**Kick-off: compact floor scrubbing robot for bathrooms**

Our customers live in flats with small tiled bathrooms and dislike scrubbing on their knees. They want a cordless robot: wet the floor, add cleaner, set it down, choose a time and leave. We plan 20,000 a year. We make household appliances and have our own moulding, metal and board lines. Make or buy each part as suits it.

What it must do:

- **Size:** at most 240 mm long, 220 mm wide and 100 mm high, all included, to get under cabinets and beside the toilet.
- **Mass:** at most 2 kg, for lifting with one hand.
- **Floor:** level wet tile, with drain covers up to 2 mm proud. Travel at 150 mm/s or more.
- **Edges:** scrub to within 10 mm of a wall alongside.
- **Obstacles:** notice one ahead at a push of 5 N or less, and turn away.
- **Time:** 20, 30 or 60 minutes, chosen and shown on top. One charge lasts an hour.
- **Electrical rating:** 14.4 V nominal, 20 W. It charges from our stock adapter, 19 V and 0.6 A, with a 5.5 x 2.1 mm plug.
- **Water:** IP44, with household cleaners in the water.
- **Abuse:** a hand leaning on top with 100 N, a 100 N knock on the front, and a toe pushing the front's lower edge with 100 N.
- **Washing:** the scrubbing parts come off by hand at 30 N or less, without tools.
- **Cost:** US$45 at the factory gate, without the adapter.

The bathroom door is shut while it works, and there are no stairs inside. It needs no map, phone link, tank or suction.

# The design

## What the wet floor allows

I plan for 1.75 kg, or 17.2 N, with about 55% on the driven wheels (estimated balance). That is 4.7 N per wheel and 7.7 N on the scrubbers. For rubber on wet tile I assume a friction of 0.4, so the wheels push with 0.4 x 9.4 = 3.8 N at most. This small force governs steering, obstacle sensing and wheel size.

A wheel of radius R climbs a 2 mm edge if friction exceeds √(4R − 4)/(R − 2). At R = 20 mm that is 0.48, which fails. At 30 mm it is 0.38, too close to the assumed 0.4 to count as a pass, even if the scrubbers drag little. I choose wheels 60 mm across and leave the climb to a test.

## Who carries the nose

| Choice | Option | Result |
|---|---|---|
| Scrubber | One disc, bristles at 80 mm radius | Twists the robot with 0.5 x 7.7 x 0.08 = 0.31 N m; the wheels resist 1.9 N x 0.127 m = 0.24 N m. Loses |
| | Cross roller | End bearing and drive must fit in the 10 mm allowed at the wall. Loses |
| | **Two discs turning against each other** | Their torques cancel; they reach both walls |
| Obstacle sensing | Wheel motor current | Tyres slip at 0.06 N m, far below the 0.5 N m limit. Loses |
| | **Sprung bumper, two switches** | Trips near 2 N |
| Battery | Cells upright | 69 mm pack from z = 16.9, with 33.5 mm of boards and panel above: about 119 mm high. Loses |
| | **Cells lying across** | 88 mm high |

The discs also carry the nose, so there is no caster. Their centres are 107 mm apart and the bristles meet the floor at about 44 mm radius. The outer edge lies about level with the bumper's strip. The price is an unswept band of about 19 mm in the middle, which later passes must cover.

## Fitting four motors round a battery

14.4 V means four lithium cells in series. At 2.6 Ah they hold 37 Wh, against 20 Wh for the hour.

Each wheel drive reaches 55.8 mm inward from its mounting face, but the centre is only 50.5 mm away, so the motors can't stand end to end. I fold the gear train so that the motor sits 15.3 mm to one side of the axle. The same drive turned half round serves the other wheel, and the motors pass each other with 6 mm between them.

The brush drives are straight, 42 mm from spindle to motor. Pointed straight inward, their 27.7 mm motors would be 23 mm apart and collide. Pointed straight back, they would add 21 mm of length. At 60 degrees they clear each other by 6.5 mm and stay ahead of the battery.

## Torque at wheels and brushes

| | Wheel | Brush |
|---|---|---|
| Needed | 4.7 N x 10.8 mm at the 2 mm edge: 0.05 N m; wet tyres slip at 0.06 N m | at most 3.9 N x 0.5 x 44 mm: 0.09 N m |
| Motor and gears | 4 mN m x 81 x 0.65 = 0.2 N m | 7.8 mN m x 27 x 0.72 = 0.15 N m |
| Current limit | 0.5 N m | 0.28 N m |
| Speed without load | 73 rpm, 230 mm/s | 258 rpm |

The cost target decides the gears: every stage is 14 to 42 teeth, module 0.5, in all four drives. Four stages give 81:1 and three give 27:1. Brushed motors without encoders serve the same target.

At the wheel's limit the last mesh carries 0.5/0.0105 = 48 N. With a form factor of 0.3, that is 48/(3 x 0.5 x 0.3) = 107 MPa in the tooth, too much for acetal. The slower clusters are sintered steel. The cluster next to the motor sees 12 N at most, or 27 MPa, and is acetal, which runs quietly.

A hand leaning right above one wheel puts about 105 N on it, 13.5 mm outside the bush's middle. The axle's weakest section is its 3.96 mm inner end, at about 130 MPa. Annealed stainless 303 yields near 240 MPa, so it carries that; in daily rolling the step there sees under 10 MPa, too little to tire it.

## A bumper that trips before the tyres slip

Two springs hold the bumper forward with 0.65 N. At 1 mm of travel they add 0.16 N, the switches 1 N and friction about 0.3 N: 2.1 N in all. Travel is 3 mm in a 3.6 mm gap. The switches have 3.3 mm of stroke and are pressed by 2.8 mm, so the slot ends take the blow.

Cap and skirt are screwed together through four guide posts. A toe at the hem would lever the skirt inward, so heels on its front bosses meet the brush bay about 3.3 mm behind them.

## Keeping water out

The body parts at z = 52 mm, well above the puddle. A 2 mm sponge cord lies in the rim, squeezed to 1.35 mm. Shell screws come from below, each with an O-ring. Lip seals guard the four shafts, and O-rings their cases. The wheel case's O-ring needs a round bore, but the chassis draws upward. The bore is therefore moulded in a separate axle plate, cemented into the fender.

A touch key and digits work through a closed lens. The charging socket has a tethered plug and the power switch a clear boot.

## Materials and processes at 20,000 a year

| Pieces | Material | Process and what it asks |
|---|---|---|
| Chassis, top shell, bumper, axle plates | ABS | Injection moulding; 2.5 to 3 mm main walls, draft; one slide, for the switch panel |
| Battery deck | ABS V0 | Injection moulding |
| Gear cases, brush covers | Zinc | Die casting, seats machined; brush covers draw off motor heat |
| Wheel covers | PA6-GF30 | Injection moulding, seats moulded in |
| Slow clusters, output gears | Sintered steel | Pressing; no undercuts |
| Fast clusters, wheel hubs | Acetal | Injection moulding |
| Motor pinions | Brass | Cut and reamed |
| Axles, spindles | Stainless 303 | Turning, hexagon milled |
| Brush hubs | PP | Injection moulding; slanting tuft holes drilled |
| Tyres | TPE | Injection moulding |
| Strip, grommet | EPDM | Rubber moulding |
| Lens | Acrylic | Injection moulding |
| Boards | FR4 | Etched and soldered |

Motors, cells, switches, bearings, bushes, seals, tufts, connectors and screws are bought. Zinc is over six times as dense as ABS, so shells of it would break the mass limit; only six small castings use it.

## Leads, assembly and service

All motors are fixed to the body, so no lead crosses a turning joint. Each plug fits only its own socket, except the two brushes', which are alike. The bumper switches' leads cross the rim through a grommet.

The drives are greased and closed on the bench. Into the chassis go axle plates, power switch and socket, drives, bumper switches, battery, deck and main board. The top shell lies alongside while its panel is plugged in, then closes on the cord. Bumper, wheels and brushes follow. Wheels and brushes snap onto 8 mm hexagons and pull off by hand.

## Check against the brief

| Target | Verdict |
|---|---|
| 240 x 220 x 100 mm | Met: 214 x about 198 over the bristles x 88 |
| 2 kg | 1.75 kg planned; the pieces' masses must be added up to show it |
| 2 mm drain covers | Lowest hard point, the spindle tip, is 4.4 mm above the floor and clears the cover by 2.4 mm; climbing to be tested, since brush drag can use up the small reserve of grip; if the tyres slip, they need a grippier compound or a larger radius |
| 150 mm/s | 230 without load; loaded speed to be tested |
| 10 mm from a wall | Met: bristles about level with the strip |
| Obstacle at 5 N | 2.1 N worked out; to be tested, corners too, since brush drag takes part of the wheels' 3.8 N |
| Timer, shown on top | Touch key and two digits are drawn; the code for 20, 30 and 60 minutes is still to be written |
| One hour | 37 Wh for 20 Wh; to be tested |
| 14.4 V | Met: 4 x 3.6 V |
| 20 W | To be tested: all motors at full working current draw 2 x (0.3 + 0.6) A x 12 V = 21.6 W, but the wet floor asks for at most 0.3 of the wheels' rated torque and 0.6 of the brushes'. If each motor takes 0.1 A without load, that is 2 x (0.16 + 0.4) A x 12 V = 13.4 W; with 0.1 A x 14.4 V = 1.4 W for the boards, about 15 W |
| Stock adapter | To be tested: charging takes 0.47 A x 16.8 V = 7.9 W, or 8.8 W at an assumed 90% efficiency, and the 5 V supply 0.1 A x 19 V = 1.9 W. That is 10.7 W of its 11.4 W; if it measures more, the charging current must come down |
| IP44 | To be tested. Cleaners can crack stressed ABS and acrylic, and bleach pits stainless 303: soaking must clear these materials, or they change |
| Three 100 N loads | To be tested; the gear cases' foot screws and the cemented axle plates lie in the leaning hand's path |
| Off by hand at 30 N | About 20 N estimated; to be tested |
| US$45 | Not costed: parts, tools and labour must be added up before release; shared gears, one wheel drive for both sides and brushed motors serve it |

Two weak spots stay open: the middle band and timed turns without encoders. I must still work out whether later passes cover the band in the chosen time; if not, the wheels need encoders. There is also no sensing of a push from the side, and no drop sensors; the brief asks for neither.

design.py (build123d, millimetres) builds the pieces and their assembly, and ends with product, the parts list, where each made piece names the folder of its shop programs. Its other words: bodies: what moves as one, the first standing still; joins: how the copies of a body hold; joints: a tree, each at 0 in the pose drawn; stops: copies that meet at the end of a range; couples: gears, screws, belts and cables; followers: pushed along until they touch; rolls: how it runs on the floor; springs: their two ends; cables: drawn only; order: each copy with the way it comes from, and how far; show: about six seconds of the product at work; along: threaded on before the wire is fixed; in_place: wound, tied or threaded where it sits; yearly: how many are made in a year; spec: the ratings, loads, sizes and flows of such a product; drives: what moves each axis; tools: tool points with their payload. Part 1 of 3:

FILE: design.py
"""A cordless bathroom floor scrubber. The nose points to -x, the left flank with the switch to -y."""

import math
from functools import cache

from build123d import *


SIDES = (-1, 1)  # left, right
WALL, DRAFT, PIN_DRAFT = 3, 1, 0.6
WAIST = 52  # the seam between the upper and the lower shells
LENS_X, LENS_D, LENS_TOP, LENS_TILT = 33, 59, 87.5, 1.2
LENS_T, LENS_SUNK = 2.3, 1.5
DISH_D, DISH_DEEP = 68, 0.6  # the crown dips toward the lens

# The skins are blended from control rows: height, rearward tilt, nose, tail, half width, widest station,
# fullness of the nose (along, across), fullness of the tail (along, across), narrowing to the rear in % per 100 mm.
NOSE, TAIL, HALF, WIDEST = -102, 109, 94, -20
FULLNESS = (6, 6, 6, 2.6, 2.5)
WAIST_ROW = (WAIST, 0, NOSE, TAIL, HALF, WIDEST, *FULLNESS)
CROWN = (
    WAIST_ROW,
    (65, 0, -100, 108, 93, WIDEST, *FULLNESS),
    (81, 0.6, -89, 96, 91, -12, 6, 5.5, 5.5, 2.4, 3),
    (86, LENS_TILT, -58, 89, 71, -5, 6, 5, 5, 2.2, 4),
    (86.3, LENS_TILT, -38, 79, 55, 14, 4, 3.5, 3.5, 2.1, 2),
    (86.7, LENS_TILT, LENS_X - 26, LENS_X + 26, 26, LENS_X, 2, 2, 2, 2, 0),
)
BELLY = 18
BOWL = tuple((z, 0, NOSE + i, TAIL - i, HALF - i, WIDEST, *FULLNESS) for z, i in ((WAIST, 0), (33, 1.3), (23, 2.1), (18.8, 3.4), (BELLY, 13)))
APRON = tuple((z, 0, NOSE + i, TAIL - i, HALF - i, WIDEST, *FULLNESS) for z, i in ((WAIST, 0), (6, 4)))

# The bumper's seam, as corners (x, y, radius) of its middle line
SEAM_X, SEAM_GAP, SEAM_DRAFT = -28, 3.6, 0.6
SEAM_HALF = ((SEAM_X, 110, 0), (SEAM_X, 71.5, 6), (-65, 50, 34))
FRONT_X = SEAM_X + SEAM_GAP / 2  # the body's front wall at the flanks

# Chassis
STEP_Z = 34.5  # the belly rises to here behind the brushes
STEP = ((FRONT_X - 0.1, 60, 0), (FRONT_X + 0.2, STEP_Z, 2), (-18.5, STEP_Z, 4), (-10.5, BELLY - 0.6, 10), (130, BELLY - 0.6, 0), (130, 60, 0))
BAY_X, BAY_HALF, BAY_R, BAY_Z, BAY_LEAN = -78, 74, 19, 25, 2.5  # the brush drives' bay inside the bumper
KEEL_X, KEEL_HALF, KEEL_R, KEEL_Z = (-22.5, 72), 58.5, 14, 12.5  # sump for battery and wheel gears
RIM, GROOVE, GROOVE_DEEP, TONGUE, TONGUE_HIGH = 4, (1, 3), 2.6, (1.3, 2.7), 1.25  # insets of the seal from the outline
GASKET_D = 2  # sponge cord, soft enough not to bow the shells between their screws
BOSS_D, PILOT, CLEAR, SMALL_BOSS_D, SMALL_PILOT, SMALL_CLEAR = 6.5, 2.3, 3.2, 5, 1.75, 2.4  # for 2.9 and 2.2 thread-forming screws
TOWER_D, TOWER_BORE, TOWER_CAP, SHELL_BOSS_D = 10, 6.2, 2.5, 7
TOWER_RING, TOWER_RING_SEAT = (3, 1.2), (5.9, 0.9)  # an O-ring round each shell screw, squeezed by a quarter
TOWERS = [(x, s * y, top) for x, y, top in ((-69.5, 13, 41), (1, 64, 70), (95.5, 25, 58)) for s in SIDES]  # shell screws
VENT_AT, VENT_D = (-70.5, 36), 3  # under the bumper

# Switch recess in the left flank
PANEL_Y, PANEL_T, RECESS_BLEND = -85, 2, 1.5
RECESS = ((19.5, 0, 0), (19.5, 44, 2), (-16.5, 44, 7), (-16.5, 0, 0))
RECESS_FOOT = 33  # its front wall ends here in a blunt edge, behind the plug
ROCKER_AT, ROCKER_CUTOUT = (9.5, 31.7), (13, 19.8)  # cut-out of a 21 x 15 rocker (KCD1) for a grip of 2 to 3
LEG_ROOM, BEAD = 1.4, 2  # under the cut-out, for the rocker's lower snap leg; the sealant behind the panel
FENDER_ROOM, FENDER_FLAT = 0.7, 9  # a flat on the left fender: how far it stands back from the cut-out, and its length
JACK_AT, JACK_HOLE, PLUG_ANGLE = (-8.5, 36), 8.2, -112  # 5.5 x 2.1 panel socket, M8 x 1
JACK_THREAD, JACK_MOUTH, JACK_NUT = 8, 3.6, (10, 2.3)  # how far it stands out; the nut across flats, and high
JACK_FLAT, JACK_RING, JACK_LONG = 3.5, (8, 1), 12  # it goes in from behind, on an O-ring, and its flat keeps it from turning
BOOT_FLANGE, BOOT_WALL, TETHER_T, SQUEEZE = 1, 0.8, 1.2, 0.2  # bezel and nut each squeeze their rubber flange
JACK_BORE, STOPPER_D, STOPPER_LONG = 5.6, 6.1, 5

# Bumper
CAP_WALL, TRAVEL, WEB = 2.5, 3, 1.3
HEM = ((-37, 24), (-55, 22.8), (-72, 20), (-82, 16.8), (-89, 12.6), (-93.5, 9), (-96.5, 8))  # the skirt's lower edge
HEM_R = 7
LIP, LIP_HIGH = (1.3, 2.6), 2
GATE_PAD, GATE_PAD_HIGH = (NOSE - 0.05, NOSE + 1, -5, 5), 1.3  # a flat for the gates, under the strip
STRIP_Z, STRIP_T, STRIP_END, FLUTES, FLUTE_DEEP, RIDGE = (46, 53.5), 3, -52.5, 60, 0.7, 1
POSTS = [(x, s * y) for x, y in ((-87, 30), (-46, 81.5)) for s in SIDES]  # guide posts
POST_D, POST_END, LUG_T, GUIDE_PLAY = 5.8, 47, 3, 0.25
SLOT_WIDTHS = (8, 8, 6.3, 6.3)  # the flank slots guide; the front ones let a corner yield alone, so that the bumper can't cock
POST_RIBS = ((-16, 2), (-16, 2), (-9, 9), (-9, 9))  # they brace the posts against a blow, and lengthen the guide
FRONT_LUG = ((BAY_X + 3, 18, 0), (-93.5, 18, 2), (-93.5, 51, 2), (-87.5, 51, 1), (-87.5, 73, 2), (-62, 73, 0), (-62, 60, 0))
HANGERS = ((180, 8, 9), (180, 8, 9), (-90, 7, 24), (90, 7, 24))  # the skirt's boss under each post: the way to the wall, the hem's distance and height
HANGER_WEBS, HANGER_SLOPE, HEEL, HEEL_Z = 6.8, 54, 6.6, 32  # at the end of the travel the front bosses' heels back the skirt against the bay
SPRING_Y, SPRING_Z, SPRING_SEAT, SPRING_FITTED = 44, 48, -78.1, 12
SPRING_D, SPRING_WIRE, SPRING_FREE, SPRING_COILS = 6.5, 0.4, 16, 12  # 0.65 N together, twice the guides' friction
SPRING_END, POCKET_WALL, FORK = SPRING_SEAT - SPRING_FITTED, 1.6, 3.4
SWITCH_AT, SWITCH_HOLES, SWITCH_T, SWITCH_EAR, SWITCH_FACE, PLUNGER_OUT = (-81.5, 62), 13, 5.3, 3.5, 4.5, 3.3
PADDLE_X = SWITCH_AT[0] - SWITCH_FACE - PLUNGER_OUT - 0.2  # a switch trips after 0.8; the nose presses both by 2.8, a corner the near one by 2.4 and the far one by 0.2
NOTCH, NOTCH_Z, GROMMET_PITCH = 12, 46.5, 2.2  # the switches' leads cross the rim in a notch

# Gears, alike in all four drives
MODULE, PINION_TEETH, WHEEL_TEETH, SHIFT, BACKLASH, MOULDED_BACKLASH = 0.5, 14, 42, 0.3, 0.05, 0.1
CENTRES, STAGE_RATIO = MODULE * (PINION_TEETH + WHEEL_TEETH) / 2, WHEEL_TEETH / PINION_TEETH
FACE, PINION_FACE, LEVEL, END_PLAY = 3, 4, 3.5, 0.15
PIN_D, PIN_FOOT, PIN_BOSS_D, CLUSTER_BORE, MOULDED_BORE = 2.5, 1.5, 5.2, 2.6, 2.7
# Gear cases: z runs from the face that lies on the chassis toward the motor
CASE_R, CASE_WALL, CASE_FLOOR, COVER_T, OUTPUT_Z, SEAT_Z = 13.9, 2, 4, 2.5, 5, 2.5
CORE_DRAFT, STOCK, LEAD_IN, COVER_SCREW = 1.8, 0.25, 0.3, 3  # of the die castings, with an M3 thread
SPIGOT_D, COLLAR_D = 18.6, 26
TIGHT, MOULDED_TIGHT, BEARING_TIGHT = 0.02, 0.08, (0.004, 0.01)  # of the pressed pins, pinions and bushes; of a bush in nylon; of the bearing's inner and outer ring (k5, N7)
BRUSH_HOLE, BRUSH_RING, BRUSH_RING_DEEP = 18.8, (18, 1.5), 1.1  # a face seal, stretched on the spigot, which the case's screws draw onto the floor
AXLE_HOLE, AXLE_RING, AXLE_GROOVE_D, AXLE_GROOVE_Z = 18.7, (16, 1.5), 16.3, (-2.9, -0.9)  # a piston seal in the axle plate
SEAL, BEARING, AXLE_BUSH, END_BUSH = (8, 14, 4), (6, 13, 5), (6, 10, 4), (4, 7, 4)  # bore, outside, width
GEAR_SEAT_D, KNURL_D, GEAR_HUB_D, GEAR_SHOULDER, JOURNAL_PLAY = 5, 5.06, 8, SEAT_Z + 0.1, 0.04
WHEEL_TRAIN, BRUSH_TRAIN = (150, 75, 5, -45), (0, 0, 0)  # direction from each shaft to the next, from the output on
WHEEL_CASE_EARS, WHEEL_EAR_HIGH = ((-1.5, 37), (17.5, -5.7), (-25.6, 17.5)), 8
BRUSH_CASE_EARS, BRUSH_COVER_EARS = ([(u, s * 17.6) for u in row for s in SIDES] for row in ((10, 31), (20.5,)))  # to the chassis; to keep the case shut
EAR_HIGH = 6
FOOT_U, FOOT_Z, FOOT_T, FOOT_W = 33.5, 9, 3, 10
WHEEL_MOTOR = dict(d=24.4, length=30.8, boss=6.4, shaft=2, seat=2.02, screw=3, screw_long=4, holes=17, tabs=18)  # size 370; the pinion's seat is knurled
BRUSH_MOTOR = dict(d=27.7, length=32.6, boss=10, shaft=2.3, seat=2.3, screw=2.5, screw_long=4, holes=16, tabs=20)  # size 365
MOTOR_BOSS, MOTOR_SHAFT, MOTOR_TAB, MOTOR_THREAD = 2, 7, 3, 2
HEX_AF, HEX_R, HEX_TIP = 8, 4.5, (0.9, 1.1)  # wheels and brushes snap onto an 8 mm hexagon: across flats, its turned corners, its lead-in

# Wheels
WHEEL_X, WHEEL_R, WHEEL_Y, WHEEL_W = 50, 30, 57, 13
LUGS, LUG_HIGH, LUG_WIDE = 36, 1.4, 2.8
RIM_R, RIM_T, TYRE_STRETCH, TYRE_KEYS, KEY = 24.5, 2, 0.5, 12, (1.3, 4.5)  # the keys: high, wide
WELL_GAP, WELL_WALL, MOUNT_Y, MOUNT_WALL = 2, 2, 50.5, 3.5
PLATE_R, PLATE_LAP, PLATE_EAVE, PLATE_BOSS, SHUT_OFF = 14, 2, (1.6, 8.5), (22.6, 5), 3  # the axle plate; its eave, thick and long; its boss; the lean of its notch
WHEEL_DISC, AXLE_IN, AXLE_HEX, AXLE_NECK = 2, 7, 3.6, (7.1, 2.3)  # the axle's length in the hub, its hexagon's; the neck's diameter and length
WHEEL_PLAY, FINGER, SHOULDER_ANGLE = 0.03, (1.3, 3.4), 55  # the snap fingers, thick and wide: the wheel pulls off with 20 N
WHEEL_OFF = AXLE_IN + 0.2  # the well is wider by this, so that the wheel comes off its axle and drops out
WHEEL_FACE, AXLE_END = (MOUNT_Y - WHEEL_Y - reach for reach in (WHEEL_W, AXLE_IN))  # the wheel's outer face and the axle's end, measured as the gear case is

# Brushes
BRUSH_X, BRUSH_Y, BRUSH_ARM, BRUSH_PHASE = -58.5, 53.5, 60, (-5.5, -3)
HUB_R, HUB_Z = 27.5, (9.4, 24)
OUTER_TUFTS, OUTER_ROOT, OUTER_SPLAY, OUTER_HOLE, OUTER_FREE = 14, (23.5, 11.5), 51, 3, 23.5
OUTER_PRELOAD = 3  # free, they reach so far below the inner tufts; the floor bends them out, and they carry half the load
INNER_TUFTS, INNER_R, INNER_HOLE = 10, 14, 5
OUTER_DEEP, INNER_DEEP, OUTER_TIPS, INNER_TIPS, TUFT_SWELL, TUFT_GRIP, STREAKS = 5, 4.5, (4.2, 7.2), (7, 7), 0.9, 0.09, 9
HEX_Z, NECK_D, KNOB_D, KNOB_Z, KNOB_ANGLE = (15, 20.4), 5, 6, (4.4, 7.4), 25  # the hexagon, and a snap knob that lets go at 20 N
BRUSH_MOUNT, FINGER_Z = BAY_Z + WALL, KNOB_Z[1] - 0.1  # the hub's fingers end just over the knob

# Battery, deck and boards
CELL_D, PACK_X, PACK_LONG, PAD, PAD_R, PAD_FITTED = 18.8, 0.5, 69, (30, 60, 2), 2, 1.4
PACK_Z = KEEL_Z + WALL + PAD_FITTED + CELL_D
DECK_Z, DECK_T, LEG_Z = PACK_Z + CELL_D + PAD_FITTED, 2.5, 30
LEGS = ((PACK_X, -43), (PACK_X, 43), (84, 0))
BOARD_Z, BOARD_T = 62.5, 1.6
BOARD_HALF = ((-19.5, 50, 3), (19, 50, 3), (19, 24, 2), (68, 24, 3))
BOARD_HOLES = [(x, s * y) for x, y in ((-15, 45), (63, 19)) for s in SIDES]
JST = {  # pitch, the header's height, its height when plugged, its back, front and ends, the board's holes, amperes
    "XH": dict(pitch=2.5, high=7, plugged=9.8, back=-3.4, front=2.35, end=2.45, hole=1, amps=3),
    "PH": dict(pitch=2, high=6, plugged=8, back=-2.8, front=1.7, end=1.95, hole=0.75, amps=2),
    "ZH": dict(pitch=1.5, high=4.5, plugged=5.6, back=-2.2, front=1.3, end=1.5, hole=0.7, amps=1),
}
PLUGS = {  # series and ways: each lead fits its own socket only, but for the brushes', which are alike
    "rocker": ("XH", 2), "battery": ("XH", 3), "panel": ("XH", 4), "brush": ("PH", 2), "left wheel": ("PH", 3), "right wheel": ("PH", 4), "charge": ("ZH", 2), "bumper": ("ZH", 4),
}
SOCKETS = {  # x, y, angle, plug
    "battery": (-3, 44, 0, "battery"), "rocker": (ROCKER_AT[0], -44, 0, "rocker"), "charge": (-4, -44, 0, "charge"), "panel": (11, 44, 0, "panel"), "bumper": (-15, 0, 90, "bumper"),
    "left wheel": (13, 28, 90, "left wheel"), "right wheel": (13, -28, 90, "right wheel"), "left brush": (-15, -21, 90, "brush"), "right brush": (-15, 21, 90, "brush"),
}
PAD_Z, PANEL_Z, PANEL_D, MASK_T = 82.5, 76.5, 50, 1.5  # the lens seat's underside, the panel board's top
PANEL_HOLES = ((-21, 0), (11, -17.5), (11, 17.5))
KEY_X, KEY_HOLE, KEY_SPRING_D, KEY_SPRING_WIRE, KEY_SPRING_FREE = 15, 11, 9, 0.5, 11
FOIL_D, FOIL_T = 10, 0.1
KEY_SPRING_FITTED = round(LENS_TOP - LENS_T - FOIL_T - (KEY_X + KEY_SPRING_D / 2) * math.tan(math.radians(LENS_TILT)) - PANEL_Z, 2)
DIGIT_X, DIGIT_PITCH, SEGMENT_PITCH, SEGMENT = -8, 11.6, (7.4, 7), (4.2, 1.8)
DISPLAY, DISPLAY_R, DISPLAY_Z, FILM_T = (19.6, 23), 1, 84.7, 0.2  # the digits stand close under the lens
RIBBON_AT = (-3, 20)
LOOP_Z, SLACK_Z, POWER, SIGNAL = 79, 71.2, 1.4, 1.1  # the leads: heights of their loops, and diameters
COMB_Y, JACK_TAGS = 54, 4.8  # the leads of battery, rocker and jack rise through combs on the deck
BATTERY_LEADS = [-13 + JST["XH"]["pitch"] * k for k in range(3)]
ROCKER_LEADS, JACK_LEADS = ([x + s * pitch / 2 for s in SIDES] for x, pitch in ((ROCKER_AT[0], JST["XH"]["pitch"]), (JACK_AT[0], JACK_TAGS)))


# ---------------------------------------------------------------- outlines and skins

def polar(r, degrees):
    return r * math.cos(math.radians(degrees)), r * math.sin(math.radians(degrees))


def both_sides(half):
    """Corners of a symmetric outline, from those on its +y side."""
    return (*half, *((x, -y, r) for x, y, r in reversed(half)))


def rounded_edges(corners):
    """Lines and arcs through corners (x, y, radius), open at both ends."""
    points, edges = [Vector(x, y) for x, y, _ in corners], []
    last = points[0]
    for before, here, after, (_, _, r) in zip(points, points[1:], points[2:], corners[1:]):
        a, b = (before - here).normalized(), (after - here).normalized()
        half = math.radians(a.get_angle(b)) / 2
        start, end = here + a * (r / math.tan(half)), here + b * (r / math.tan(half))
        edges.append(Edge.make_line(last, start))
        if r:
            edges.append(Edge.make_three_point_arc(start, here + (a + b).normalized() * (r / math.sin(half) - r), end))
        last = end
    return [*edges, Edge.make_line(last, points[-1])]


def outline(corners, inset=0.0, plane=Plane.XY):
    """A face with rounded corners (x, y, radius), drawn in by inset."""
    points = [Vector(x, y) for x, y, _ in corners]
    turn = math.copysign(1, sum(p.cross(q).Z for p, q in zip(points, points[1:] + points[:1])))
    moved = []
    for k, (here, (_, _, r)) in enumerate(zip(points, corners)):
        a, b = (here - points[k - 1]).normalized(), (points[(k + 1) % len(points)] - here).normalized()
        p = here + Vector(0, 0, turn).cross(a + b) * (inset / (1 + a.dot(b)))
        moved.append((p.X, p.Y, r and max(r - inset * turn * math.copysign(1, a.cross(b).Z), 0.5)))
    moved = moved[::int(turn)]
    start = ((moved[0][0] + moved[-1][0]) / 2, (moved[0][1] + moved[-1][1]) / 2, 0)
    return plane * Face(Wire(rounded_edges([start, *moved, start]))).clean()


def rectangle(x0, x1, y0, y1, r=0):
    return (x0, y0, r), (x1, y0, r), (x1, y1, r), (x0, y1, r)


def level(z):
    return Plane.XY.offset(z)


def upright(y):
    """The x-z plane at y."""
    return Plane.XZ.offset(-y)


def prism(corners, wide, narrow, inset=0.0, draft=DRAFT):
    """An upright body on an outline, which narrows by its draft from the height wide to the height narrow."""
    face = outline(corners, inset, level(wide))
    with BuildPart() as part:
        extrude(face if narrow > wide else -face, abs(narrow - wide), taper=draft)
    return part.part


def peg(x, y, d, tip, root, draft=DRAFT):
    """A round boss or core pin of diameter d at the height tip, which widens by its draft toward root."""
    plane = Plane((x, y, tip), z_dir=(0, 0, root - tip))
    if not draft:
        return Solid.make_cylinder(d / 2, abs(root - tip), plane)
    return Solid.make_cone(d / 2, d / 2 + abs(root - tip) * math.tan(math.radians(draft)), abs(root - tip), plane)


def pilot(x, y, d, bottom, mouth):
    """A cored hole of mean diameter d for a thread-forming screw."""
    return peg(x, y, d - abs(mouth - bottom) * math.tan(math.radians(PIN_DRAFT)), bottom, mouth, PIN_DRAFT)


def rod(start, way, d, length):
    return Solid.make_cylinder(d / 2, length, Plane(start, z_dir=way))


def profile(points):
    """The half section (radius, z) of a round piece."""
    return Plane.XZ * Face(Wire.make_polygon(points))


def skin_point(rows, s, t):
    """The skin's point s (0 to 1) of the way from the waist, t degrees round from the nose."""
    n = len(rows) - 1
    z, tilt, nose, tail, half, widest, *full, taper = (sum(math.comb(n, k) * s**k * (1 - s) ** (n - k) * v for k, v in enumerate(column)) for column in zip(*rows))
    c, e = polar(1, t)
    reach, p, q = (nose - widest, *full[:2]) if c > 0 else (tail - widest, *full[2:])
    r = 1.2
    for _ in range(8):
        a, b = (r * abs(c)) ** p, (r * abs(e)) ** q
        r *= (a + b) ** (-(a + b) / (p * a + q * b))
    x = widest + reach * r * abs(c)
    return Vector(x, half * r * e * (1 - taper * (x - widest) / 10000), z - math.tan(math.radians(tilt)) * (x - LENS_X))


def waist_point(t, inset=0.0):
    """A point of the waist's outline, drawn in by inset, at z = 0."""
    here, before, after = (skin_point((WAIST_ROW,), 0, t + k) for k in (0, -0.01, 0.01))
    return here + (after - before).normalized().cross(Vector(0, 0, inset)) - Vector(0, 0, WAIST)


def waist_curve(t0, t1, inset):
    return Edge.make_spline([waist_point(t0 + (t1 - t0) * k / 60, inset) for k in range(61)])


@cache
def skin(rows, wall=0.0, rim=0.0):
    """The solid inside a skin, or the room inside its wall, which is thicker by rim at the waist."""
    up, count, steps = math.copysign(1, rows[-1][0] - WAIST), 2 * len(rows) + 1 if len(rows) > 2 else 2, 36

    def point(s, t):
        p = skin_point(rows, s, t)
        if not wall:
            return p
        inward = (skin_point(rows, s, t + 0.01) - skin_point(rows, s, t - 0.01)).cross(skin_point(rows, s + 0.001, t) - p).normalized() * up
        if s == 0 or count == 2:
            inward = Vector(inward.X, inward.Y, 0).normalized()
        elif s == 1:
            inward = Vector(0, 0, -up)
        return p + inward * (wall + rim * (1 - s) ** 4)

    sections = []
    for s in (k / (count - 1) for k in range(count)):
        right = [point(s, 180 * k / steps) for k in range(steps + 1)]
        ways = [Vector(0, (right[1] - right[0]).length, 0), Vector(0, -(right[-1] - right[-2]).length, 0)]
        left = [Vector(p.X, -p.Y, p.Z) for p in reversed(right)]
        sections.append(Wire([Edge.make_spline(half, ends, parameters=list(range(steps + 1)), scale=False) for half, ends in ((right, ways), (left, ways[::-1]))]))
    return Solid.make_loft(sections, ruled=count == 2)


def rim_outline(inset):
    """The sealed body's outline at the waist, drawn in by inset."""
    rear = waist_curve(90, 270, inset)
    end = rear @ 0
    half = ((end.X, end.Y, 0), (FRONT_X + inset, end.Y, RIM - inset), (FRONT_X + inset, BAY_HALF - inset, inset), (BAY_X + inset, BAY_HALF - inset, BAY_R - inset))
    return Face(Wire([rear, *rounded_edges(both_sides(half))]))


def rim_band(insets, z):
    return Pos(Z=z) * Face(rim_outline(insets[0]).outer_wire(), [rim_outline(insets[1]).outer_wire()])


def nose_band(insets, z):
    """A band along the bumper's waist, from seam to seam."""
    a, b = (waist_curve(-88, 88, i) for i in insets)
    return Pos(Z=z) * Face(Wire([a, Edge.make_line(a @ 1, b @ 1), b, Edge.make_line(b @ 0, a @ 0)]))


def behind_seam(inset):
    """All that lies behind the seam's middle line, drawn in by inset."""
    return prism(both_sides(((130, 110, 0), *SEAM_HALF)), WAIST, 95, inset, SEAM_DRAFT)


def before_seam(inset):
    return prism(both_sides(((-130, 110, 0), *SEAM_HALF)), WAIST, 95, inset, SEAM_DRAFT)


def seam_edges(part, seam):
    """Where a shell's skin meets its wall along the seam."""
    skins = [e for f in part.faces().filter_by(GeomType.BSPLINE) if f.area > 3000 for e in f.edges()]
    return [e for e in skins if (e @ 0.5).Z > WAIST + 0.5 and seam.shell().distance_to(e @ 0.5) < 0.01]


BAY = both_sides(((0, BAY_HALF, 0), (BAY_X, BAY_HALF, BAY_R)))
DISPLAY_OUTLINE = rectangle(DIGIT_X - DISPLAY[0] / 2, DIGIT_X + DISPLAY[0] / 2, -DISPLAY[1] / 2, DISPLAY[1] / 2, DISPLAY_R)
LENS_PLANE = Plane(Location((LENS_X, 0, LENS_TOP - LENS_T), (0, LENS_TILT, 0)))


# ---------------------------------------------------------------- gear trains

def shafts(train):
    """Where the shafts of a train stand: the output first, the motor last."""
    places = [(0.0, 0.0)]
    for way in train:
        u, v = polar(CENTRES, way)
        places.append((places[-1][0] + u, places[-1][1] + v))
    return places


def phases(train):
    """How each gear is turned so that its teeth stand in the gaps of the one before."""
    turned = [0.0]
    for way in train:
        turned.append((way + 180 - (180 - WHEEL_TEETH * (way - turned[-1])) / PINION_TEETH) % (360 / PINION_TEETH))
    return turned


def pinion_z(stage):
    """The lower face of the pinion that drives the wheel of that stage; stage 0 is the output."""
    return OUTPUT_Z + stage * LEVEL - (PINION_FACE - FACE) / 2


def cluster_top(stage):
    """The cover's boss over the cluster that drives that stage."""
    return pinion_z(stage) + PINION_FACE + FACE + END_PLAY


def cover_z(train):
    return pinion_z(len(train) - 1) + PINION_FACE + 0.5


def seal_z(seat):
    """The seal's inner face, below a bearing or bush."""
    return SEAT_Z - seat[2] - 0.5


def motor_screws(train, motor):
    u, v = shafts(train)[-1]
    return [(u + a, v + b) for a, b in (polar(motor["holes"] / 2, train[-1] + k) for k in (90, 270))]


def case_outline(train, r):
    """All that lies within r of the shafts' polygon."""
    with BuildSketch() as sketch:
        if len(set(train)) == 1:
            with Locations((CENTRES * len(train) / 2, 0)):
                SlotCenterToCenter(CENTRES * len(train), 2 * r)
        else:
            Polygon(*reversed(shafts(train)), align=None)
            offset(amount=r)
    return sketch.sketch.face()


def ear_outline(train, ears):
    """Lugs that reach from the case's wall round its screws."""
    spine = Wire.make_polygon(shafts(train), close=len(set(train)) > 1)
    with BuildSketch() as sketch:
        for ear in ears:
            out = (Vector(ear) - spine.closest_points(Vector(ear))[0]).normalized()
            SlotCenterPoint(Vector(ear) - out * 3, ear, BOSS_D)
    return sketch.faces()


def teeth(count, shift, backlash=BACKLASH):
    """An involute spur gear's outline, pressure angle 20 degrees, with a tooth on +x."""
    angle, pitch_r = math.radians(20), MODULE * count / 2
    base, tip, root = pitch_r * math.cos(angle), pitch_r + MODULE * (1 + shift), pitch_r - MODULE * (1.25 - shift)
    involute = lambda a: math.tan(a) - a
    thick = MODULE * (math.pi / 2 + 2 * shift * math.tan(angle)) - backlash
    half = lambda r: math.degrees(thick / (2 * pitch_r) + involute(angle) - involute(math.acos(min(base / r, 1))))
    radii, edges = [root + (tip - root) * k / 5 for k in range(6)], []
    for middle in (360 * k / count for k in range(count)):
        rising, falling = ([polar(r, middle + s * half(r)) for r in radii] for s in SIDES)
        edges += [
            Edge.make_spline(rising),
            Edge.make_three_point_arc(rising[-1], polar(tip, middle), falling[-1]),
            Edge.make_spline(falling[::-1]),
            Edge.make_three_point_arc(falling[0], polar(root, middle + 180 / count), polar(root, middle + 360 / count - half(root))),
        ]
    return Face(Wire(edges))


def wheel_drive(side):
    """The place of a wheel's gear case. The two are one drive, turned half round."""
    return Location(Plane((WHEEL_X, side * MOUNT_Y, WHEEL_R), x_dir=(side, 0, 0), z_dir=(0, -side, 0)))


def brush_drive(side):
    return Location((BRUSH_X, side * BRUSH_Y, BRUSH_MOUNT), (0, 0, -side * BRUSH_ARM))


def spot(place, *point):
    """A point of a placed piece, in the product's frame."""
    return tuple(round(v, 3) for v in (place * Pos(*point)).position)


FEET = [(WHEEL_X + k * FOOT_U, s * (MOUNT_Y - FOOT_Z)) for s in SIDES for k in SIDES]
BRUSH_BOSSES = [spot(brush_drive(s), *ear)[:2] for s in SIDES for ear in BRUSH_CASE_EARS]
BRUSH_BOSS_Z = BRUSH_MOUNT + cover_z(BRUSH_TRAIN) - EAR_HIGH
SWITCH_SCREWS = [(SWITCH_AT[0], s * SWITCH_AT[1] + k * SWITCH_HOLES / 2) for s in SIDES for k in SIDES]


# ---------------------------------------------------------------- shells

@cache
def chassis_hull(wall):
    """Bowl, brush bay and keel as one body; with a wall, the room inside it."""
    extra = (RIM - WALL) * wall / WALL
    step = [(x + extra * (x < FRONT_X + 1), z, r) for x, z, r in STEP]
    with BuildPart() as hull:
        add(skin(BOWL, wall, extra))
        extrude(outline(step, wall, upright(110)), 220, mode=Mode.INTERSECT)
        if not wall:
            fillet([e for e in hull.edges() if e.geom_type == GeomType.BSPLINE and (e @ 0.5).X < -10 and STEP_Z - 15 < (e @ 0.5).Z < WAIST - 1 and abs((e @ 0.5).Y) > 80], 1.2)
        add(prism(BAY, WAIST, BAY_Z + wall, wall + extra, BAY_LEAN - 1.8 * wall / WALL))
        add(prism(rectangle(*KEEL_X, -KEEL_HALF, KEEL_HALF, KEEL_R), BAY_Z + wall + 1, KEEL_Z + wall, wall, 4))
    return hull.part


def wheel_well(side, wall):
    """The room that a wheel turns in and is pulled off in; with a wall, the fender round it."""
    r, y0, y1 = WHEEL_R + WELL_GAP + wall, MOUNT_Y - 0.07 + MOUNT_WALL * (1 - wall / WELL_WALL), WHEEL_Y + WHEEL_W + WHEEL_OFF + 0.6 + wall
    with BuildPart() as well:
        with BuildSketch(upright(side * WHEEL_Y)):
            with BuildLine():
                arch = CenterArc((WHEEL_X, WHEEL_R), r, DRAFT, 180 - 2 * DRAFT)
                Polyline(arch @ 1, arch @ 1 + (arch % 1) * 22, arch @ 0 - (arch % 0) * 22, arch @ 0)
            make_face()
        extrude(amount=30, both=True)
        add(prism(rectangle(0, 100, *sorted((side * y0, side * y1))), 10, 70, draft=PIN_DRAFT), mode=Mode.INTERSECT)
        fillet([e for e in well.edges() if abs((e @ 0.5).Y) > y1 - 1 and (e @ 0.5).Z > 11], 1.8 + wall)
    return well.part


def switch_recess(wall):
    """The pocket for rocker and jack; with a wall, its back inside the chassis."""
    with BuildPart() as recess:
        face = outline(RECESS, -wall - 0.4, upright(PANEL_Y - 12))
        extrude(-face, 12 + wall, taper=2)
        if wall:
            split(bisect_by=Plane((0, PANEL_Y + wall * PANEL_T / WALL, JACK_AT[1]), z_dir=(0, -1, -0.009)))
    return recess.part


def blended_recess():
    """The same pocket, with its edge rounded into the flank."""
    (x1, *_), (_, top, _), (x0, *_), _ = RECESS
    with BuildPart() as bowl:
        add(skin(BOWL, -0.1))
        add(switch_recess(0), mode=Mode.SUBTRACT)
        flank = bowl.faces().filter_by(lambda f: f.center().Y < 0).filter_by(GeomType.BSPLINE).sort_by(SortBy.AREA)[-1]
        fillet([e for e in flank.edges() if x0 - 1 < (e @ 0.5).X < x1 + 1 and (e @ 0.5).Y < PANEL_Y - 0.01 and (e @ 0.5).Z < top + 1], RECESS_BLEND)
    with BuildPart() as recess:
        extrude(outline(rectangle(x0 - 4, x1 + 4, KEEL_Z, top + 4), 0, upright(PANEL_Y + 1)), 12)
        add(bowl.part, mode=Mode.SUBTRACT)
    return recess.part


def recess_foot():
    """Blunts the wedge between the recess and the step, where fingers pull the jack's plug."""
    x = RECESS[-1][0]
    with BuildPart() as foot:
        extrude(-outline(rectangle(x - WALL, x + WALL, STEP_Z - 10, RECESS_FOOT), 0, upright(PANEL_Y - 12)), 12, taper=2)
    return foot.part


def tower_bore(x, y, top, wall):
    return peg(x, y, TOWER_BORE + (TOWER_D - TOWER_BORE) * wall, top - TOWER_CAP * (1 - wall), 5, 0.7)


def slot(x, y, width):
    """A guide slot: its ends stop the bumper's post before the switches bottom."""
    with BuildSketch(level(WAIST)) as sketch:
        with Locations((x + TRAVEL / 2, y)):
            SlotOverall(TRAVEL + POST_D + 0.1, width)
    return sketch.sketch.face()


def spring_pocket(side, wall):
    """The room for a bumper spring, which is open upward; with a wall, the trough round it."""
    half, rear = SPRING_D / 2 + 0.3 + wall, SPRING_SEAT + 0.07 + wall
    return prism(rectangle(SPRING_END - 0.6 - wall, rear, side * SPRING_Y - half, side * SPRING_Y + half), WAIST, SPRING_Z - SPRING_D / 2 - 0.1 - wall, draft=PIN_DRAFT)


def plate_outline(r):
    """A U about the axle, which flares upward."""
    with BuildSketch() as sketch:
        with BuildLine():
            foot = CenterArc((0, 0), r, 180 + SHUT_OFF, 180 - 2 * SHUT_OFF)
            Polyline(foot @ 1, foot @ 1 + (foot % 1) * 40, foot @ 0 - (foot % 0) * 40, foot @ 0)
        make_face()
    return sketch.sketch.face()


def fender_notch():
    """A rebated notch for the axle plate in a fender's inner wall, measured as the gear case is. It is open upward, so that it draws with the core."""
    steps = []
    for r, deep, lean in ((PLATE_R, PLATE_LAP, PIN_DRAFT), (PLATE_R - PLATE_LAP, MOUNT_WALL + 0.2, SHUT_OFF)):
        with BuildPart() as step:
            extrude(Pos(Z=1) * plate_outline(r), -10)
            split(bisect_by=Plane(Location((0, -PLATE_R, -deep), (-lean, 0, 0))))
        steps.append(step.part)
    return steps[0] + steps[1]


def jack_section(play):
    """The jack's thread with its flat."""
    with BuildSketch() as sketch:
        Circle(JACK_THREAD / 2 + play)
        split(bisect_by=Plane.YZ.offset(JACK_FLAT + play), keep=Keep.BOTTOM)
    return sketch.sketch.face()


def rocker_cutout(grow):
    return rectangle(*(middle + s * (size / 2 + grow) for middle, size in zip(ROCKER_AT, ROCKER_CUTOUT) for s in SIDES))


def leg_pocket():
    """Sunk into the floor behind the panel."""
    (x0, low, _), (x1, *_), *_ = rocker_cutout(0)
    return prism(rectangle(x0 - 0.5, x1 - 1, PANEL_Y + PANEL_T + 0.15, PANEL_Y + 11), low + 1, low - LEG_ROOM)


def fender_flat():
    """Lets the rocker's body pass the left fender."""
    _, (x, low, _), (_, high, _), _ = rocker_cutout(0)
    start = PANEL_Y + PANEL_T + BEAD
    return prism(rectangle(x - WALL, x + FENDER_ROOM, start, start + FENDER_FLAT), high, low - LEG_ROOM, draft=PIN_DRAFT)


def rim_notch(grow):
    """Across the front rim, as seen from ahead."""
    half, flare = NOTCH / 2 + grow, 0.5
    return outline(((-half, NOTCH_Z, 0.5), (half, NOTCH_Z, 0.5), (half + flare, WAIST + 1, 0), (-half - flare, WAIST + 1, 0)), 0, Plane.YZ.offset(BAY_X - 1))


@cache
def make_chassis():
    floor = KEEL_Z + WALL
    with BuildPart() as room:
        add(chassis_hull(WALL))
        add([switch_recess(WALL), *(wheel_well(s, WELL_WALL) for s in SIDES), *(tower_bore(*t, 1) for t in TOWERS)], mode=Mode.SUBTRACT)
        # bosses for the drives and the deck, and the battery's cradle
        add([peg(x, y, BOSS_D, LEG_Z, floor - 1) for x, y in (*FEET, *LEGS)], mode=Mode.SUBTRACT)
        add([peg(x, y, BOSS_D, BRUSH_BOSS_Z, BAY_Z) for x, y in BRUSH_BOSSES], mode=Mode.SUBTRACT)
        for s in SIDES:
            end = PACK_LONG / 2 + 0.2
            add(prism(rectangle(PACK_X - 12, PACK_X + 10, *sorted((s * end, s * (end + 1.9)))), floor - 1, floor + 13), mode=Mode.SUBTRACT)
            add(prism(rectangle(KEEL_X[0] + 1.5, PACK_X - CELL_D - 0.1, s * 20 - 1.1, s * 20 + 1.1), floor - 1, floor + 12), mode=Mode.SUBTRACT)
        add(prism(rectangle(PACK_X + CELL_D + 0.1, PACK_X + CELL_D + 2, -24, 24), floor - 1, floor + 13), mode=Mode.SUBTRACT)
    with BuildPart() as part:
        add(chassis_hull(0))
        # fenders and screw towers rise into the top shell
        for tall in (*(wheel_well(s, WELL_WALL) for s in SIDES), *(tower_bore(*t, 1) for t in TOWERS if t[2] > WAIST)):
            add(tall.split(level(WAIST)))
        add([blended_recess(), *(wheel_well(s, 0) for s in SIDES), *(tower_bore(*t, 0) for t in TOWERS)], mode=Mode.SUBTRACT)
        # the bumper's guide lugs, switch bosses and spring pockets
        flank_x, flank_y = POSTS[3]
        for s in SIDES:
            extrude(outline([(x, s * y, r) for x, y, r in FRONT_LUG], 0, level(WAIST)), -LUG_T)
            extrude(outline(rectangle(flank_x - 7, flank_x + TRAVEL + 7, *sorted((s * (BAY_HALF - 3), s * (flank_y + 6.3))), 2), 0, level(WAIST)), -LUG_T)
            add(spring_pocket(s, POCKET_WALL))
            add(spring_pocket(s, 0), mode=Mode.SUBTRACT)
            add(prism(rectangle(-100, SPRING_END + TRAVEL + 1, s * SPRING_Y - FORK / 2, s * SPRING_Y + FORK / 2), WAIST, 40, -0.1, PIN_DRAFT), mode=Mode.SUBTRACT)
        add([peg(x, y, SMALL_BOSS_D - 0.2, WAIST - 8, WAIST - 1) for x, y in SWITCH_SCREWS])
        extrude([slot(*post, width) for post, width in zip(POSTS, SLOT_WIDTHS)], -LUG_T, mode=Mode.SUBTRACT)
        add(room.part, mode=Mode.SUBTRACT)
        extrude(rim_band(GROOVE, WAIST), GROOVE_DEEP, dir=(0, 0, -1), mode=Mode.SUBTRACT)
        # openings
        extrude(outline(rocker_cutout(0), 0, upright(PANEL_Y)), -WALL, mode=Mode.SUBTRACT)
        extrude(on_panel(*JACK_AT) * jack_section((JACK_HOLE - JACK_THREAD) / 2), -WALL, mode=Mode.SUBTRACT)
        extrude(rim_notch(0), RIM + 2, mode=Mode.SUBTRACT)
        add([
            leg_pocket(), fender_flat(), recess_foot(),
            *(place * fender_notch() for place in WHEEL_DRIVES),
            *(peg(BRUSH_X, s * BRUSH_Y, BRUSH_HOLE, BAY_Z, BRUSH_MOUNT) for s in SIDES),
            *(peg(x, y, CLEAR, top, top - TOWER_CAP, 0) for x, y, top in TOWERS),
            *(peg(x, y, TOWER_RING_SEAT[0], top - TOWER_RING_SEAT[1], top, 0) for x, y, top in TOWERS),
            *(pilot(x, y, PILOT, (floor + 1, BELLY + WALL)[x > KEEL_X[1]], LEG_Z) for x, y in (*FEET, *LEGS)),
            *(pilot(x, y, PILOT, BRUSH_BOSS_Z - 9.5, BRUSH_BOSS_Z) for x, y in BRUSH_BOSSES),
            *(pilot(x, y, SMALL_PILOT, WAIST - 7, WAIST) for x, y in SWITCH_SCREWS),
        ], mode=Mode.SUBTRACT)
    return part.part


def make_axle_plate():
    """Solvent-cemented into a fender's notch, which it laps all round. Its bore is moulded on one pin, with a lead-in and no seam under the gear case's O-ring."""
    (thick, eave), (boss, long), r, inward = PLATE_EAVE, PLATE_BOSS, AXLE_HOLE / 2, WHEEL_DRIVES[1].inverse()
    with BuildPart() as fender:
        add(inward * wheel_well(1, WELL_WALL))
        add(fender_notch(), mode=Mode.SUBTRACT)
        add(inward * wheel_well(1, 0))
    with BuildPart() as part:
        with BuildSketch():
            add(plate_outline(PLATE_R))
            Circle(WHEEL_R + WELL_GAP + WELL_WALL + thick, mode=Mode.INTERSECT)
        extrude(amount=-eave, taper=PIN_DRAFT)
        add(fender.part, mode=Mode.SUBTRACT)
        add(peg(0, 0, boss, -long, -PLATE_LAP))
        revolve(profile(((0, 0), (r + LEAD_IN + 0.1, 0), (r, -LEAD_IN - 0.1), (r + 0.045, -long), (0, -long))), Axis.Z, mode=Mode.SUBTRACT)
    return part.part


@cache
def shell_hull(wall):
    """The crown behind the seam; with a wall, the room inside it."""
    seam = behind_seam(SEAM_GAP / 2 + wall)
    with BuildPart() as hull:
        add(skin(CROWN, wall))
        add(seam, mode=Mode.INTERSECT)
        if not wall:
            fillet(seam_edges(hull.part, seam), 1.8)
    return hull.part


RIBS = [  # under the crown, as x0, x1, y0, y1
    *((24, 100, s * y - 0.8, s * y + 0.8) for y in (40, 58) for s in SIDES),
    *((x - 0.8, x + 0.8, *sorted((s * 34, s * 90))) for x in (28, 50) for s in SIDES),
    *((-50, 24, s * 71 - 0.8, s * 71 + 0.8) for s in SIDES),
]
RIB_Z = 77


@cache
def make_top_shell():
    with BuildPart() as room:
        add(shell_hull(WALL))
        add([peg(x, y, SHELL_BOSS_D, top, 90) for x, y, top in TOWERS if top > WAIST], mode=Mode.SUBTRACT)
        add([prism(rectangle(*rib), 88, RIB_Z, -0.1) for rib in RIBS], mode=Mode.SUBTRACT)
        add(peg(LENS_X, 0, LENS_D + 4, PAD_Z, 88, 20), mode=Mode.SUBTRACT)
        add([peg(LENS_X + x, y, SMALL_BOSS_D - 0.2, PANEL_Z, 84) for x, y in PANEL_HOLES], mode=Mode.SUBTRACT)
    with BuildPart() as part:
        add(shell_hull(0))
        # the lid of the brush bay, under the bumper
        add(prism(BAY, WAIST, WAIST + WALL))
        add(room.part, mode=Mode.SUBTRACT)
        add([peg(x, y, SHELL_BOSS_D, top, WAIST + 1) for x, y, top in TOWERS if top < WAIST])
        extrude(rim_band(TONGUE, WAIST), TONGUE_HIGH, dir=(0, 0, -1))
        seat, rim, rise = LENS_D / 2 + 0.15, LENS_SUNK - DISH_DEEP, DISH_DEEP / (DISH_D - LENS_D) * 2
        add(LENS_PLANE * Solid.revolve(profile(((0, 0), (seat, 0), (seat, rim), (seat + 10, rim + 10 * rise), (seat + 10, 5), (0, 5))), 360, Axis.Z), mode=Mode.SUBTRACT)
        # window for the digits, hole for the key's spring, vent and screw pilots
        extrude(Pos(LENS_X) * outline(DISPLAY_OUTLINE, -0.3, level(PAD_Z)), 5, mode=Mode.SUBTRACT)
        add([
            peg(LENS_X + KEY_X, 0, KEY_HOLE, PAD_Z, 88, 0),
            peg(*VENT_AT, VENT_D, WAIST, WAIST + WALL, 0),
            *(pilot(x, y, PILOT, top + 12, top) for x, y, top in TOWERS),
            *(pilot(LENS_X + x, y, SMALL_PILOT, PANEL_Z + 6.3, PANEL_Z) for x, y in PANEL_HOLES),
        ], mode=Mode.SUBTRACT)
    return part.part


def cap_web(corners, foot):
    """A rib under the bonnet, from its outline at the foot."""
    return prism(corners, 88, foot, (foot - 88) * math.tan(math.radians(PIN_DRAFT)), PIN_DRAFT)


def spring_blade(side):
    """Reaches into a spring's pocket; its slanting tip lifts the spring off the fork as the cap goes on."""
    with BuildPart() as blade:
        add(prism(rectangle(SPRING_END - 4, SPRING_END, side * SPRING_Y - WEB / 2, side * SPRING_Y + WEB / 2), WAIST + 0.02, SPRING_Z - SPRING_D / 2 - 2, draft=PIN_DRAFT))
        chamfer(blade.edges().group_by(Axis.Z)[0].sort_by(Axis.X)[-1], 1.8)
    return blade.part


@cache
def make_bumper_cap():
    seam, foot, half = before_seam(SEAM_GAP / 2), WAIST + 0.02, WEB / 2
    with BuildPart() as room:
        add(skin(CROWN, CAP_WALL))
        # guide posts, whose wings and ribs ride on the chassis' lugs
        add([peg(x, y, POST_D + 0.1, WAIST - 0.5, 90, PIN_DRAFT) for x, y in POSTS], mode=Mode.SUBTRACT)
        add([cap_web(rectangle(x - half, x + half, y - 5.5, y + 5.5), foot) for x, y in POSTS], mode=Mode.SUBTRACT)
        add([cap_web(rectangle(x + fore, x + aft, y - half, y + half), foot) for (x, y), (fore, aft) in zip(POSTS, POST_RIBS)], mode=Mode.SUBTRACT)
        # a rib over each spring, and a braced paddle before each switch
        for s in SIDES:
            y = s * SWITCH_AT[1]
            add(cap_web(rectangle(NOSE, SPRING_SEAT - 2 * TRAVEL - 1, s * SPRING_Y - half, s * SPRING_Y + half), foot), mode=Mode.SUBTRACT)
            add([cap_web(rectangle(PADDLE_X - WEB, PADDLE_X, y - 3.5, y + 3.5), WAIST + 0.6), cap_web(rectangle(NOSE, PADDLE_X - half, y - half, y + half), WAIST + 0.6)], mode=Mode.SUBTRACT)
    with BuildPart() as part:
        add(skin(CROWN))
        add(seam, mode=Mode.INTERSECT)
        fillet(seam_edges(part.part, seam), 1)
        add(room.part, mode=Mode.SUBTRACT)
        extrude(outline(rectangle(*GATE_PAD), 0, level(WAIST)), GATE_PAD_HIGH)
        extrude(nose_band((LIP[0] - 0.1, LIP[1] + 1.2), WAIST), LIP_HIGH + 0.2, dir=(0, 0, 1), mode=Mode.SUBTRACT)
        add([*(peg(x, y, POST_D - 0.04, POST_END, foot, PIN_DRAFT) for x, y in POSTS), *(spring_blade(s) for s in SIDES)])
        add([pilot(x, y, PILOT - 0.1, POST_END + 23, POST_END) for x, y in POSTS], mode=Mode.SUBTRACT)
    return part.part


def skirt_side():
    """The skirt as seen from the flank."""
    rear = SEAM_X - SEAM_GAP / 2
    with BuildSketch(Plane.XZ) as sketch:
        with BuildLine():
            hem = Spline(*HEM, tangents=((-1, -0.04), (-1, 0)))
            corner = TangentArc(HEM[0], (rear - 0.1, HEM[0][1] + HEM_R), tangent=(1, 0.04))
            Polyline(corner @ 1, (rear, WAIST), (rear - 1, WAIST), (rear - 1, 60), (-110, 60), (-110, HEM[-1][1]), hem @ 1)
        make_face()
    return sketch.sketch.face()


def hanger_places():
    """For each post: its place, with x toward the skirt's wall, and the slope under the boss, which runs out at the hem."""
    places = [Location((x, y, 0), turn) for (x, y), (turn, *_) in zip(POSTS, HANGERS)]
    return [(place, Plane(place * Location((reach - 1.5, 0, high), (0, HANGER_SLOPE, 0)))) for place, (_, reach, high) in zip(places, HANGERS)]


def hanger(place, slope):
    """A screw boss on two webs, which stiffen the skirt down to its hem."""
    top, seat = WAIST - LUG_T - GUIDE_PLAY, POST_END - TOWER_CAP
    with BuildPart() as part:
        add(place * peg(0, 0, TOWER_D, top, 5, PIN_DRAFT))
        add([place * prism(rectangle(0, 16, s * HANGER_WEBS / 2 - 1.2, s * HANGER_WEBS / 2 + 1.2), 5, top - 0.5, draft=PIN_DRAFT) for s in SIDES])
        add(place * prism(rectangle(-HEEL, 0, -1.2, 1.2), HEEL_Z, 5, draft=-PIN_DRAFT))
        split(bisect_by=slope)
        add([place * hole for hole in (peg(0, 0, TOWER_BORE, seat, 0, PIN_DRAFT), peg(0, 0, CLEAR, seat, POST_END, 0), peg(0, 0, POST_D + 0.1, POST_END, WAIST, 8))], mode=Mode.SUBTRACT)
    return part.part

@cache
def make_bumper_skirt():
    """It is screwed to the cap's four posts, and its bosses keep them in their slots."""
    with BuildPart() as room:
        add(skin(APRON, WALL))
        add([hanger(*where) for where in hanger_places()], mode=Mode.SUBTRACT)
    with BuildPart() as part:
        add(skin(APRON))
        add(room.part, mode=Mode.SUBTRACT)
        extrude(outline(rectangle(*GATE_PAD), 0, level(WAIST)), -GATE_PAD_HIGH)
        extrude(nose_band(LIP, WAIST), LIP_HIGH, dir=(0, 0, 1))  # the lip locates the cap
        extrude(skirt_side(), 110, both=True, mode=Mode.INTERSECT)
    return part.part


@cache
def make_strip():
    turn = next(t / 10 for t in range(900) if waist_point(t / 10).X > STRIP_END)
    crest, back = waist_curve(-turn, turn, -STRIP_T), waist_curve(-turn, turn, 1.5)
    ridge, pitch = RIDGE / crest.length, (1 - RIDGE / crest.length) / FLUTES
    with BuildPart() as part:
        with BuildSketch(level(STRIP_Z[0])):
            with BuildLine():
                for u in (k * pitch for k in range(FLUTES)):
                    Line(crest @ u, crest @ (u + ridge))
                    SagittaArc(crest @ (u + ridge), crest @ (u + pitch), -FLUTE_DEEP)
                Polyline(crest @ (1 - ridge), crest @ 1, back @ 1)
                add(back)
                Line(back @ 0, crest @ 0)
            make_face()
        extrude(amount=STRIP_Z[1] - STRIP_Z[0], dir=(0, 0, 1))
        fillet([e for e in part.edges().filter_by(GeomType.LINE) if abs(e.length - STRIP_T - 1.5) < 0.05], RIDGE - 0.1)
        add(skin(APRON), mode=Mode.SUBTRACT)
        add(skin(CROWN), mode=Mode.SUBTRACT)
    return part.part


def make_grommet():
    """Drawn free. It drops into the rim's notch over the bumper's four leads, carries the gasket across, and the top shell presses it down."""
    top = WAIST + 3 * SQUEEZE
    with BuildPart() as part:
        extrude(rim_notch(SQUEEZE), RIM + 2)
        for x in (BAY_X - 1.3, BAY_X + RIM + 0.1):
            extrude(outline(rectangle(x, x + 1.2, -NOTCH / 2 - 2, NOTCH / 2 + 2), 0, level(NOTCH_Z)), top - NOTCH_Z)
        split(bisect_by=level(top), keep=Keep.BOTTOM)
        extrude(outline(rectangle(*(BAY_X + inset for inset in GROOVE), -NOTCH, NOTCH), 0, level(top)), WAIST - GROOVE_DEEP - top, mode=Mode.SUBTRACT)
        with BuildSketch(Plane((BAY_X, 0, NOTCH_Z), x_dir=(0, 1, 0), z_dir=(1, 0, 0))):
            with GridLocations(GROMMET_PITCH, 0, 4, 1):
                SlotOverall(2 * SIGNAL, SIGNAL, rotation=90)
        extrude(amount=2 * RIM, both=True, mode=Mode.SUBTRACT)
    return part.part


def make_lens():
    with BuildPart() as part:
        add(peg(0, 0, LENS_D - 0.1, LENS_T, 0))
        fillet(part.edges().sort_by(Axis.Z)[-1], LENS_T - LENS_SUNK + 0.4)
    return part.part


def segments():
    """Middle and angle of the fourteen segments, a to g of the tens and then of the units. They are read from behind."""
    high, wide = SEGMENT_PITCH
    one = ((-high, 0, 90), (-high / 2, wide / 2, 0), (high / 2, wide / 2, 0), (high, 0, 90), (high / 2, -wide / 2, 0), (-high / 2, -wide / 2, 0), (0, 0, 90))
    return [(DIGIT_X + x, s * DIGIT_PITCH / 2 + y, angle) for s in SIDES for x, y, angle in one]


def make_light_mask():
    """Stands on the panel board: a white shaft for each segment's lamp and a guide for the key's spring."""
    top, face = PAD_Z - PANEL_Z, DISPLAY_Z - PANEL_Z
    with BuildPart() as part:
        add(peg(0, 0, PANEL_D, top - MASK_T, top))
        add([prism(DISPLAY_OUTLINE, top, end) for end in (0, face)])
        add(peg(KEY_X, 0, KEY_SPRING_D + 3.2, 0, top))
        add([peg(KEY_X, 0, KEY_SPRING_D + 0.6, 0, top), *(peg(x, y, SMALL_BOSS_D + 0.3, top - MASK_T, top) for x, y in PANEL_HOLES)], mode=Mode.SUBTRACT)
        shaft = prism(rectangle(-SEGMENT[0] / 2, SEGMENT[0] / 2, -SEGMENT[1] / 2, SEGMENT[1] / 2), face, 0, -0.12)
        add([Location((x, y, 0), angle) * shaft for x, y, angle in segments()], mode=Mode.SUBTRACT)
        pocket = prism(rectangle(-1.7, 1.7, -1.5, 1.5, 0.5), face, MASK_T)
        add([Pos(DIGIT_X + k * SEGMENT_PITCH[0] / 2, s * DIGIT_PITCH / 2) * pocket for k in SIDES for s in SIDES], mode=Mode.SUBTRACT)
    return part.part


def make_diffuser():
    """Milky film over the shafts, so that each segment glows as a bar and reads from the side."""
    with BuildPart() as part:
        extrude(outline(DISPLAY_OUTLINE), FILM_T)
    return part.part


def make_switch_cover():
    """A clear boot over the rocker; its flange is clamped under the bezel."""
    bezel, cutout = rectangle(-10.5, 10.5, -7.5, 7.5, 0.5), rectangle(-9.5, 9.5, -6.35, 6.35)
    with BuildPart() as part:
        extrude(outline(bezel, -1.3), BOOT_FLANGE)
        add(prism(bezel, BOOT_FLANGE, BOOT_FLANGE + 5.3 + BOOT_WALL, -BOOT_WALL - 0.1))
        fillet(part.edges().group_by(Axis.Z)[-1], 1.2)
        add(prism(bezel, BOOT_FLANGE, BOOT_FLANGE + 5.3, -0.2), mode=Mode.SUBTRACT)
        extrude(outline(cutout), BOOT_FLANGE, mode=Mode.SUBTRACT)
    return part.part


def make_jack_plug():
    """Ring under the jack's nut, strap toward +x, and the hollow stopper with its pull tab. The strap loops in the mould's parting plane."""
    top, tip, r, wide = JACK_MOUTH + 3.8, JACK_MOUTH - STOPPER_LONG, STOPPER_D / 2, 3
    with BuildPart() as part:
        revolve(profile(((JACK_THREAD / 2, 0), (5.4, 0), (5.4, TETHER_T), (JACK_THREAD / 2, TETHER_T))), Axis.Z)
        revolve(profile((
            (0, top), (4.7, top), (5.1, top - 0.4), (5.1, top - 2), (4.7, top - 2.3), (5.1, top - 2.6), (5.1, JACK_MOUTH), (r, JACK_MOUTH), (r, tip + 0.8), (r - 0.6, tip),
            (1.2, tip), (1.2, JACK_MOUTH + 1), (0, JACK_MOUTH + 1),
        )), Axis.Z)
        with BuildSketch(level(top - 1.8)):
            SlotCenterPoint(polar(4, 140), polar(8, 140), 5)
        extrude(amount=1.6)
        with BuildSketch(Plane.XZ):
            for inset, mode in ((0, Mode.ADD), (TETHER_T, Mode.SUBTRACT)):
                with Locations((5, (top - 0.4) / 2)):
                    SlotOverall(19 - 2 * inset, top - 0.4 - 2 * inset, mode=mode)
            split(bisect_by=Plane.YZ.offset(4.4))
        extrude(amount=wide / 2, both=True)
    return part.part


# ---------------------------------------------------------------- drives

def stepped_bore(steps):
    """A stepped bore with a lead-in to each step (diameter, from z, to z)."""
    points = [p for d, z0, z1 in steps for p in ((d / 2 + LEAD_IN, z0), (d / 2, z0 + LEAD_IN), (d / 2, z1))]
    return Solid.revolve(profile(((0, points[0][1]), *points, (0, points[-1][1]))), 360, Axis.Z)


def cored(steps):
    """The same bore as it is cast, with stock and draft."""
    return [peg(0, 0, d - 2 * STOCK, z0 - 1, z1 - STOCK, -CORE_DRAFT) for d, z0, z1 in steps]


def case_seats(seat):
    tight = BEARING_TIGHT[1] if seat == BEARING else TIGHT
    return (SEAL[1], seal_z(seat) - SEAL[2], seal_z(seat)), (seat[1] - tight, seal_z(seat), SEAT_Z)


def cover_seats(train, tight=TIGHT):
    return ((END_BUSH[1] - tight, cover_z(train) + 1 - END_BUSH[2], cover_z(train) + 1),)


def case_casting(train, ears, seat, ear_high, gate_side):
    """A tub with a spigot for seal and bearing, a post for each gear pin and a flat for the gate."""
    top, tip = cover_z(train), seal_z(seat) - SEAL[2]
    with BuildPart() as room:
        extrude(-(Pos(Z=top) * case_outline(train, CASE_R - CASE_WALL)), top - CASE_FLOOR, taper=CORE_DRAFT)
        fillet(room.edges().group_by(Axis.Z)[0], 0.8)
    with BuildPart() as part:
        extrude(-(Pos(Z=top) * case_outline(train, CASE_R)), top - CASE_FLOOR + CASE_WALL, taper=DRAFT)
        extrude([-(Pos(Z=top) * ear) for ear in ear_outline(train, ears)], ear_high, taper=DRAFT)
        add(Rot(Z=gate_side) * prism(rectangle(CASE_R - 1, CASE_R + 0.1, -2.5, 2.5), top, top - 2.8))
        add(room.part, mode=Mode.SUBTRACT)
        add([peg(0, 0, COLLAR_D, 0, CASE_FLOOR - 1), peg(0, 0, SPIGOT_D - 0.3, tip, 0)])
        chamfer(part.edges().sort_by(Axis.Z)[0], 0.5)
        add([peg(u, v, PIN_BOSS_D - 0.5, pinion_z(stage) - END_PLAY, 0.2, CORE_DRAFT) for stage, (u, v) in enumerate(shafts(train)[1:-1])])
        add([*cored(case_seats(seat)), peg(0, 0, max(seat[1] - 2.4, GEAR_HUB_D + 0.6), CASE_FLOOR, 0, CORE_DRAFT)], mode=Mode.SUBTRACT)
    return part.part


def wheel_case_casting():
    with BuildPart() as feet:
        with BuildSketch(level(FOOT_Z)) as section:
            add(outline(rectangle(-FOOT_U - 4.5, FOOT_U + 4.5, 0, FOOT_T, 0.5)))
        for s in SIDES:
            extrude(section.sketch, s * FOOT_W / 2, taper=PIN_DRAFT)
        extrude(case_outline(WHEEL_TRAIN, CASE_R - 1), cover_z(WHEEL_TRAIN), mode=Mode.SUBTRACT)
    with BuildPart() as part:
        add([case_casting(WHEEL_TRAIN, WHEEL_CASE_EARS, AXLE_BUSH, WHEEL_EAR_HIGH, -90), feet.part])
    return part.part


def make_wheel_case():
    top = cover_z(WHEEL_TRAIN)
    with BuildPart() as part:
        add(wheel_case_casting())
        add([
            stepped_bore(case_seats(AXLE_BUSH)),
            Pos(Z=AXLE_GROOVE_Z[0]) * ring(AXLE_GROOVE_D, COLLAR_D, AXLE_GROOVE_Z[1] - AXLE_GROOVE_Z[0]),
            *(peg(u, v, PIN_D - TIGHT, 0, top, 0) for u, v in shafts(WHEEL_TRAIN)[1:-1]),
            *(peg(u, v, COVER_SCREW, FOOT_Z, top, 0) for u, v in WHEEL_CASE_EARS),
            *(rod((s * FOOT_U, -1, FOOT_Z), (0, 1, 0), CLEAR, FOOT_T + 2) for s in SIDES),
        ], mode=Mode.SUBTRACT)
    return part.part


def brush_case_casting():
    top, r0, r1 = cover_z(BRUSH_TRAIN), SPIGOT_D / 2, SPIGOT_D / 2 + BRUSH_RING[1] + 0.6
    with BuildPart() as part:
        add(case_casting(BRUSH_TRAIN, BRUSH_CASE_EARS + BRUSH_COVER_EARS, BEARING, EAR_HIGH, 180))
        revolve(profile(((r0 - 0.02, 0), (r1, 0), (r1 - 0.05, BRUSH_RING_DEEP), (r0 + 0.05, BRUSH_RING_DEEP))), Axis.Z, mode=Mode.SUBTRACT)
        add([peg(u, v, CLEAR, top - EAR_HIGH, top, CORE_DRAFT + 0.6) for u, v in BRUSH_CASE_EARS], mode=Mode.SUBTRACT)
    return part.part
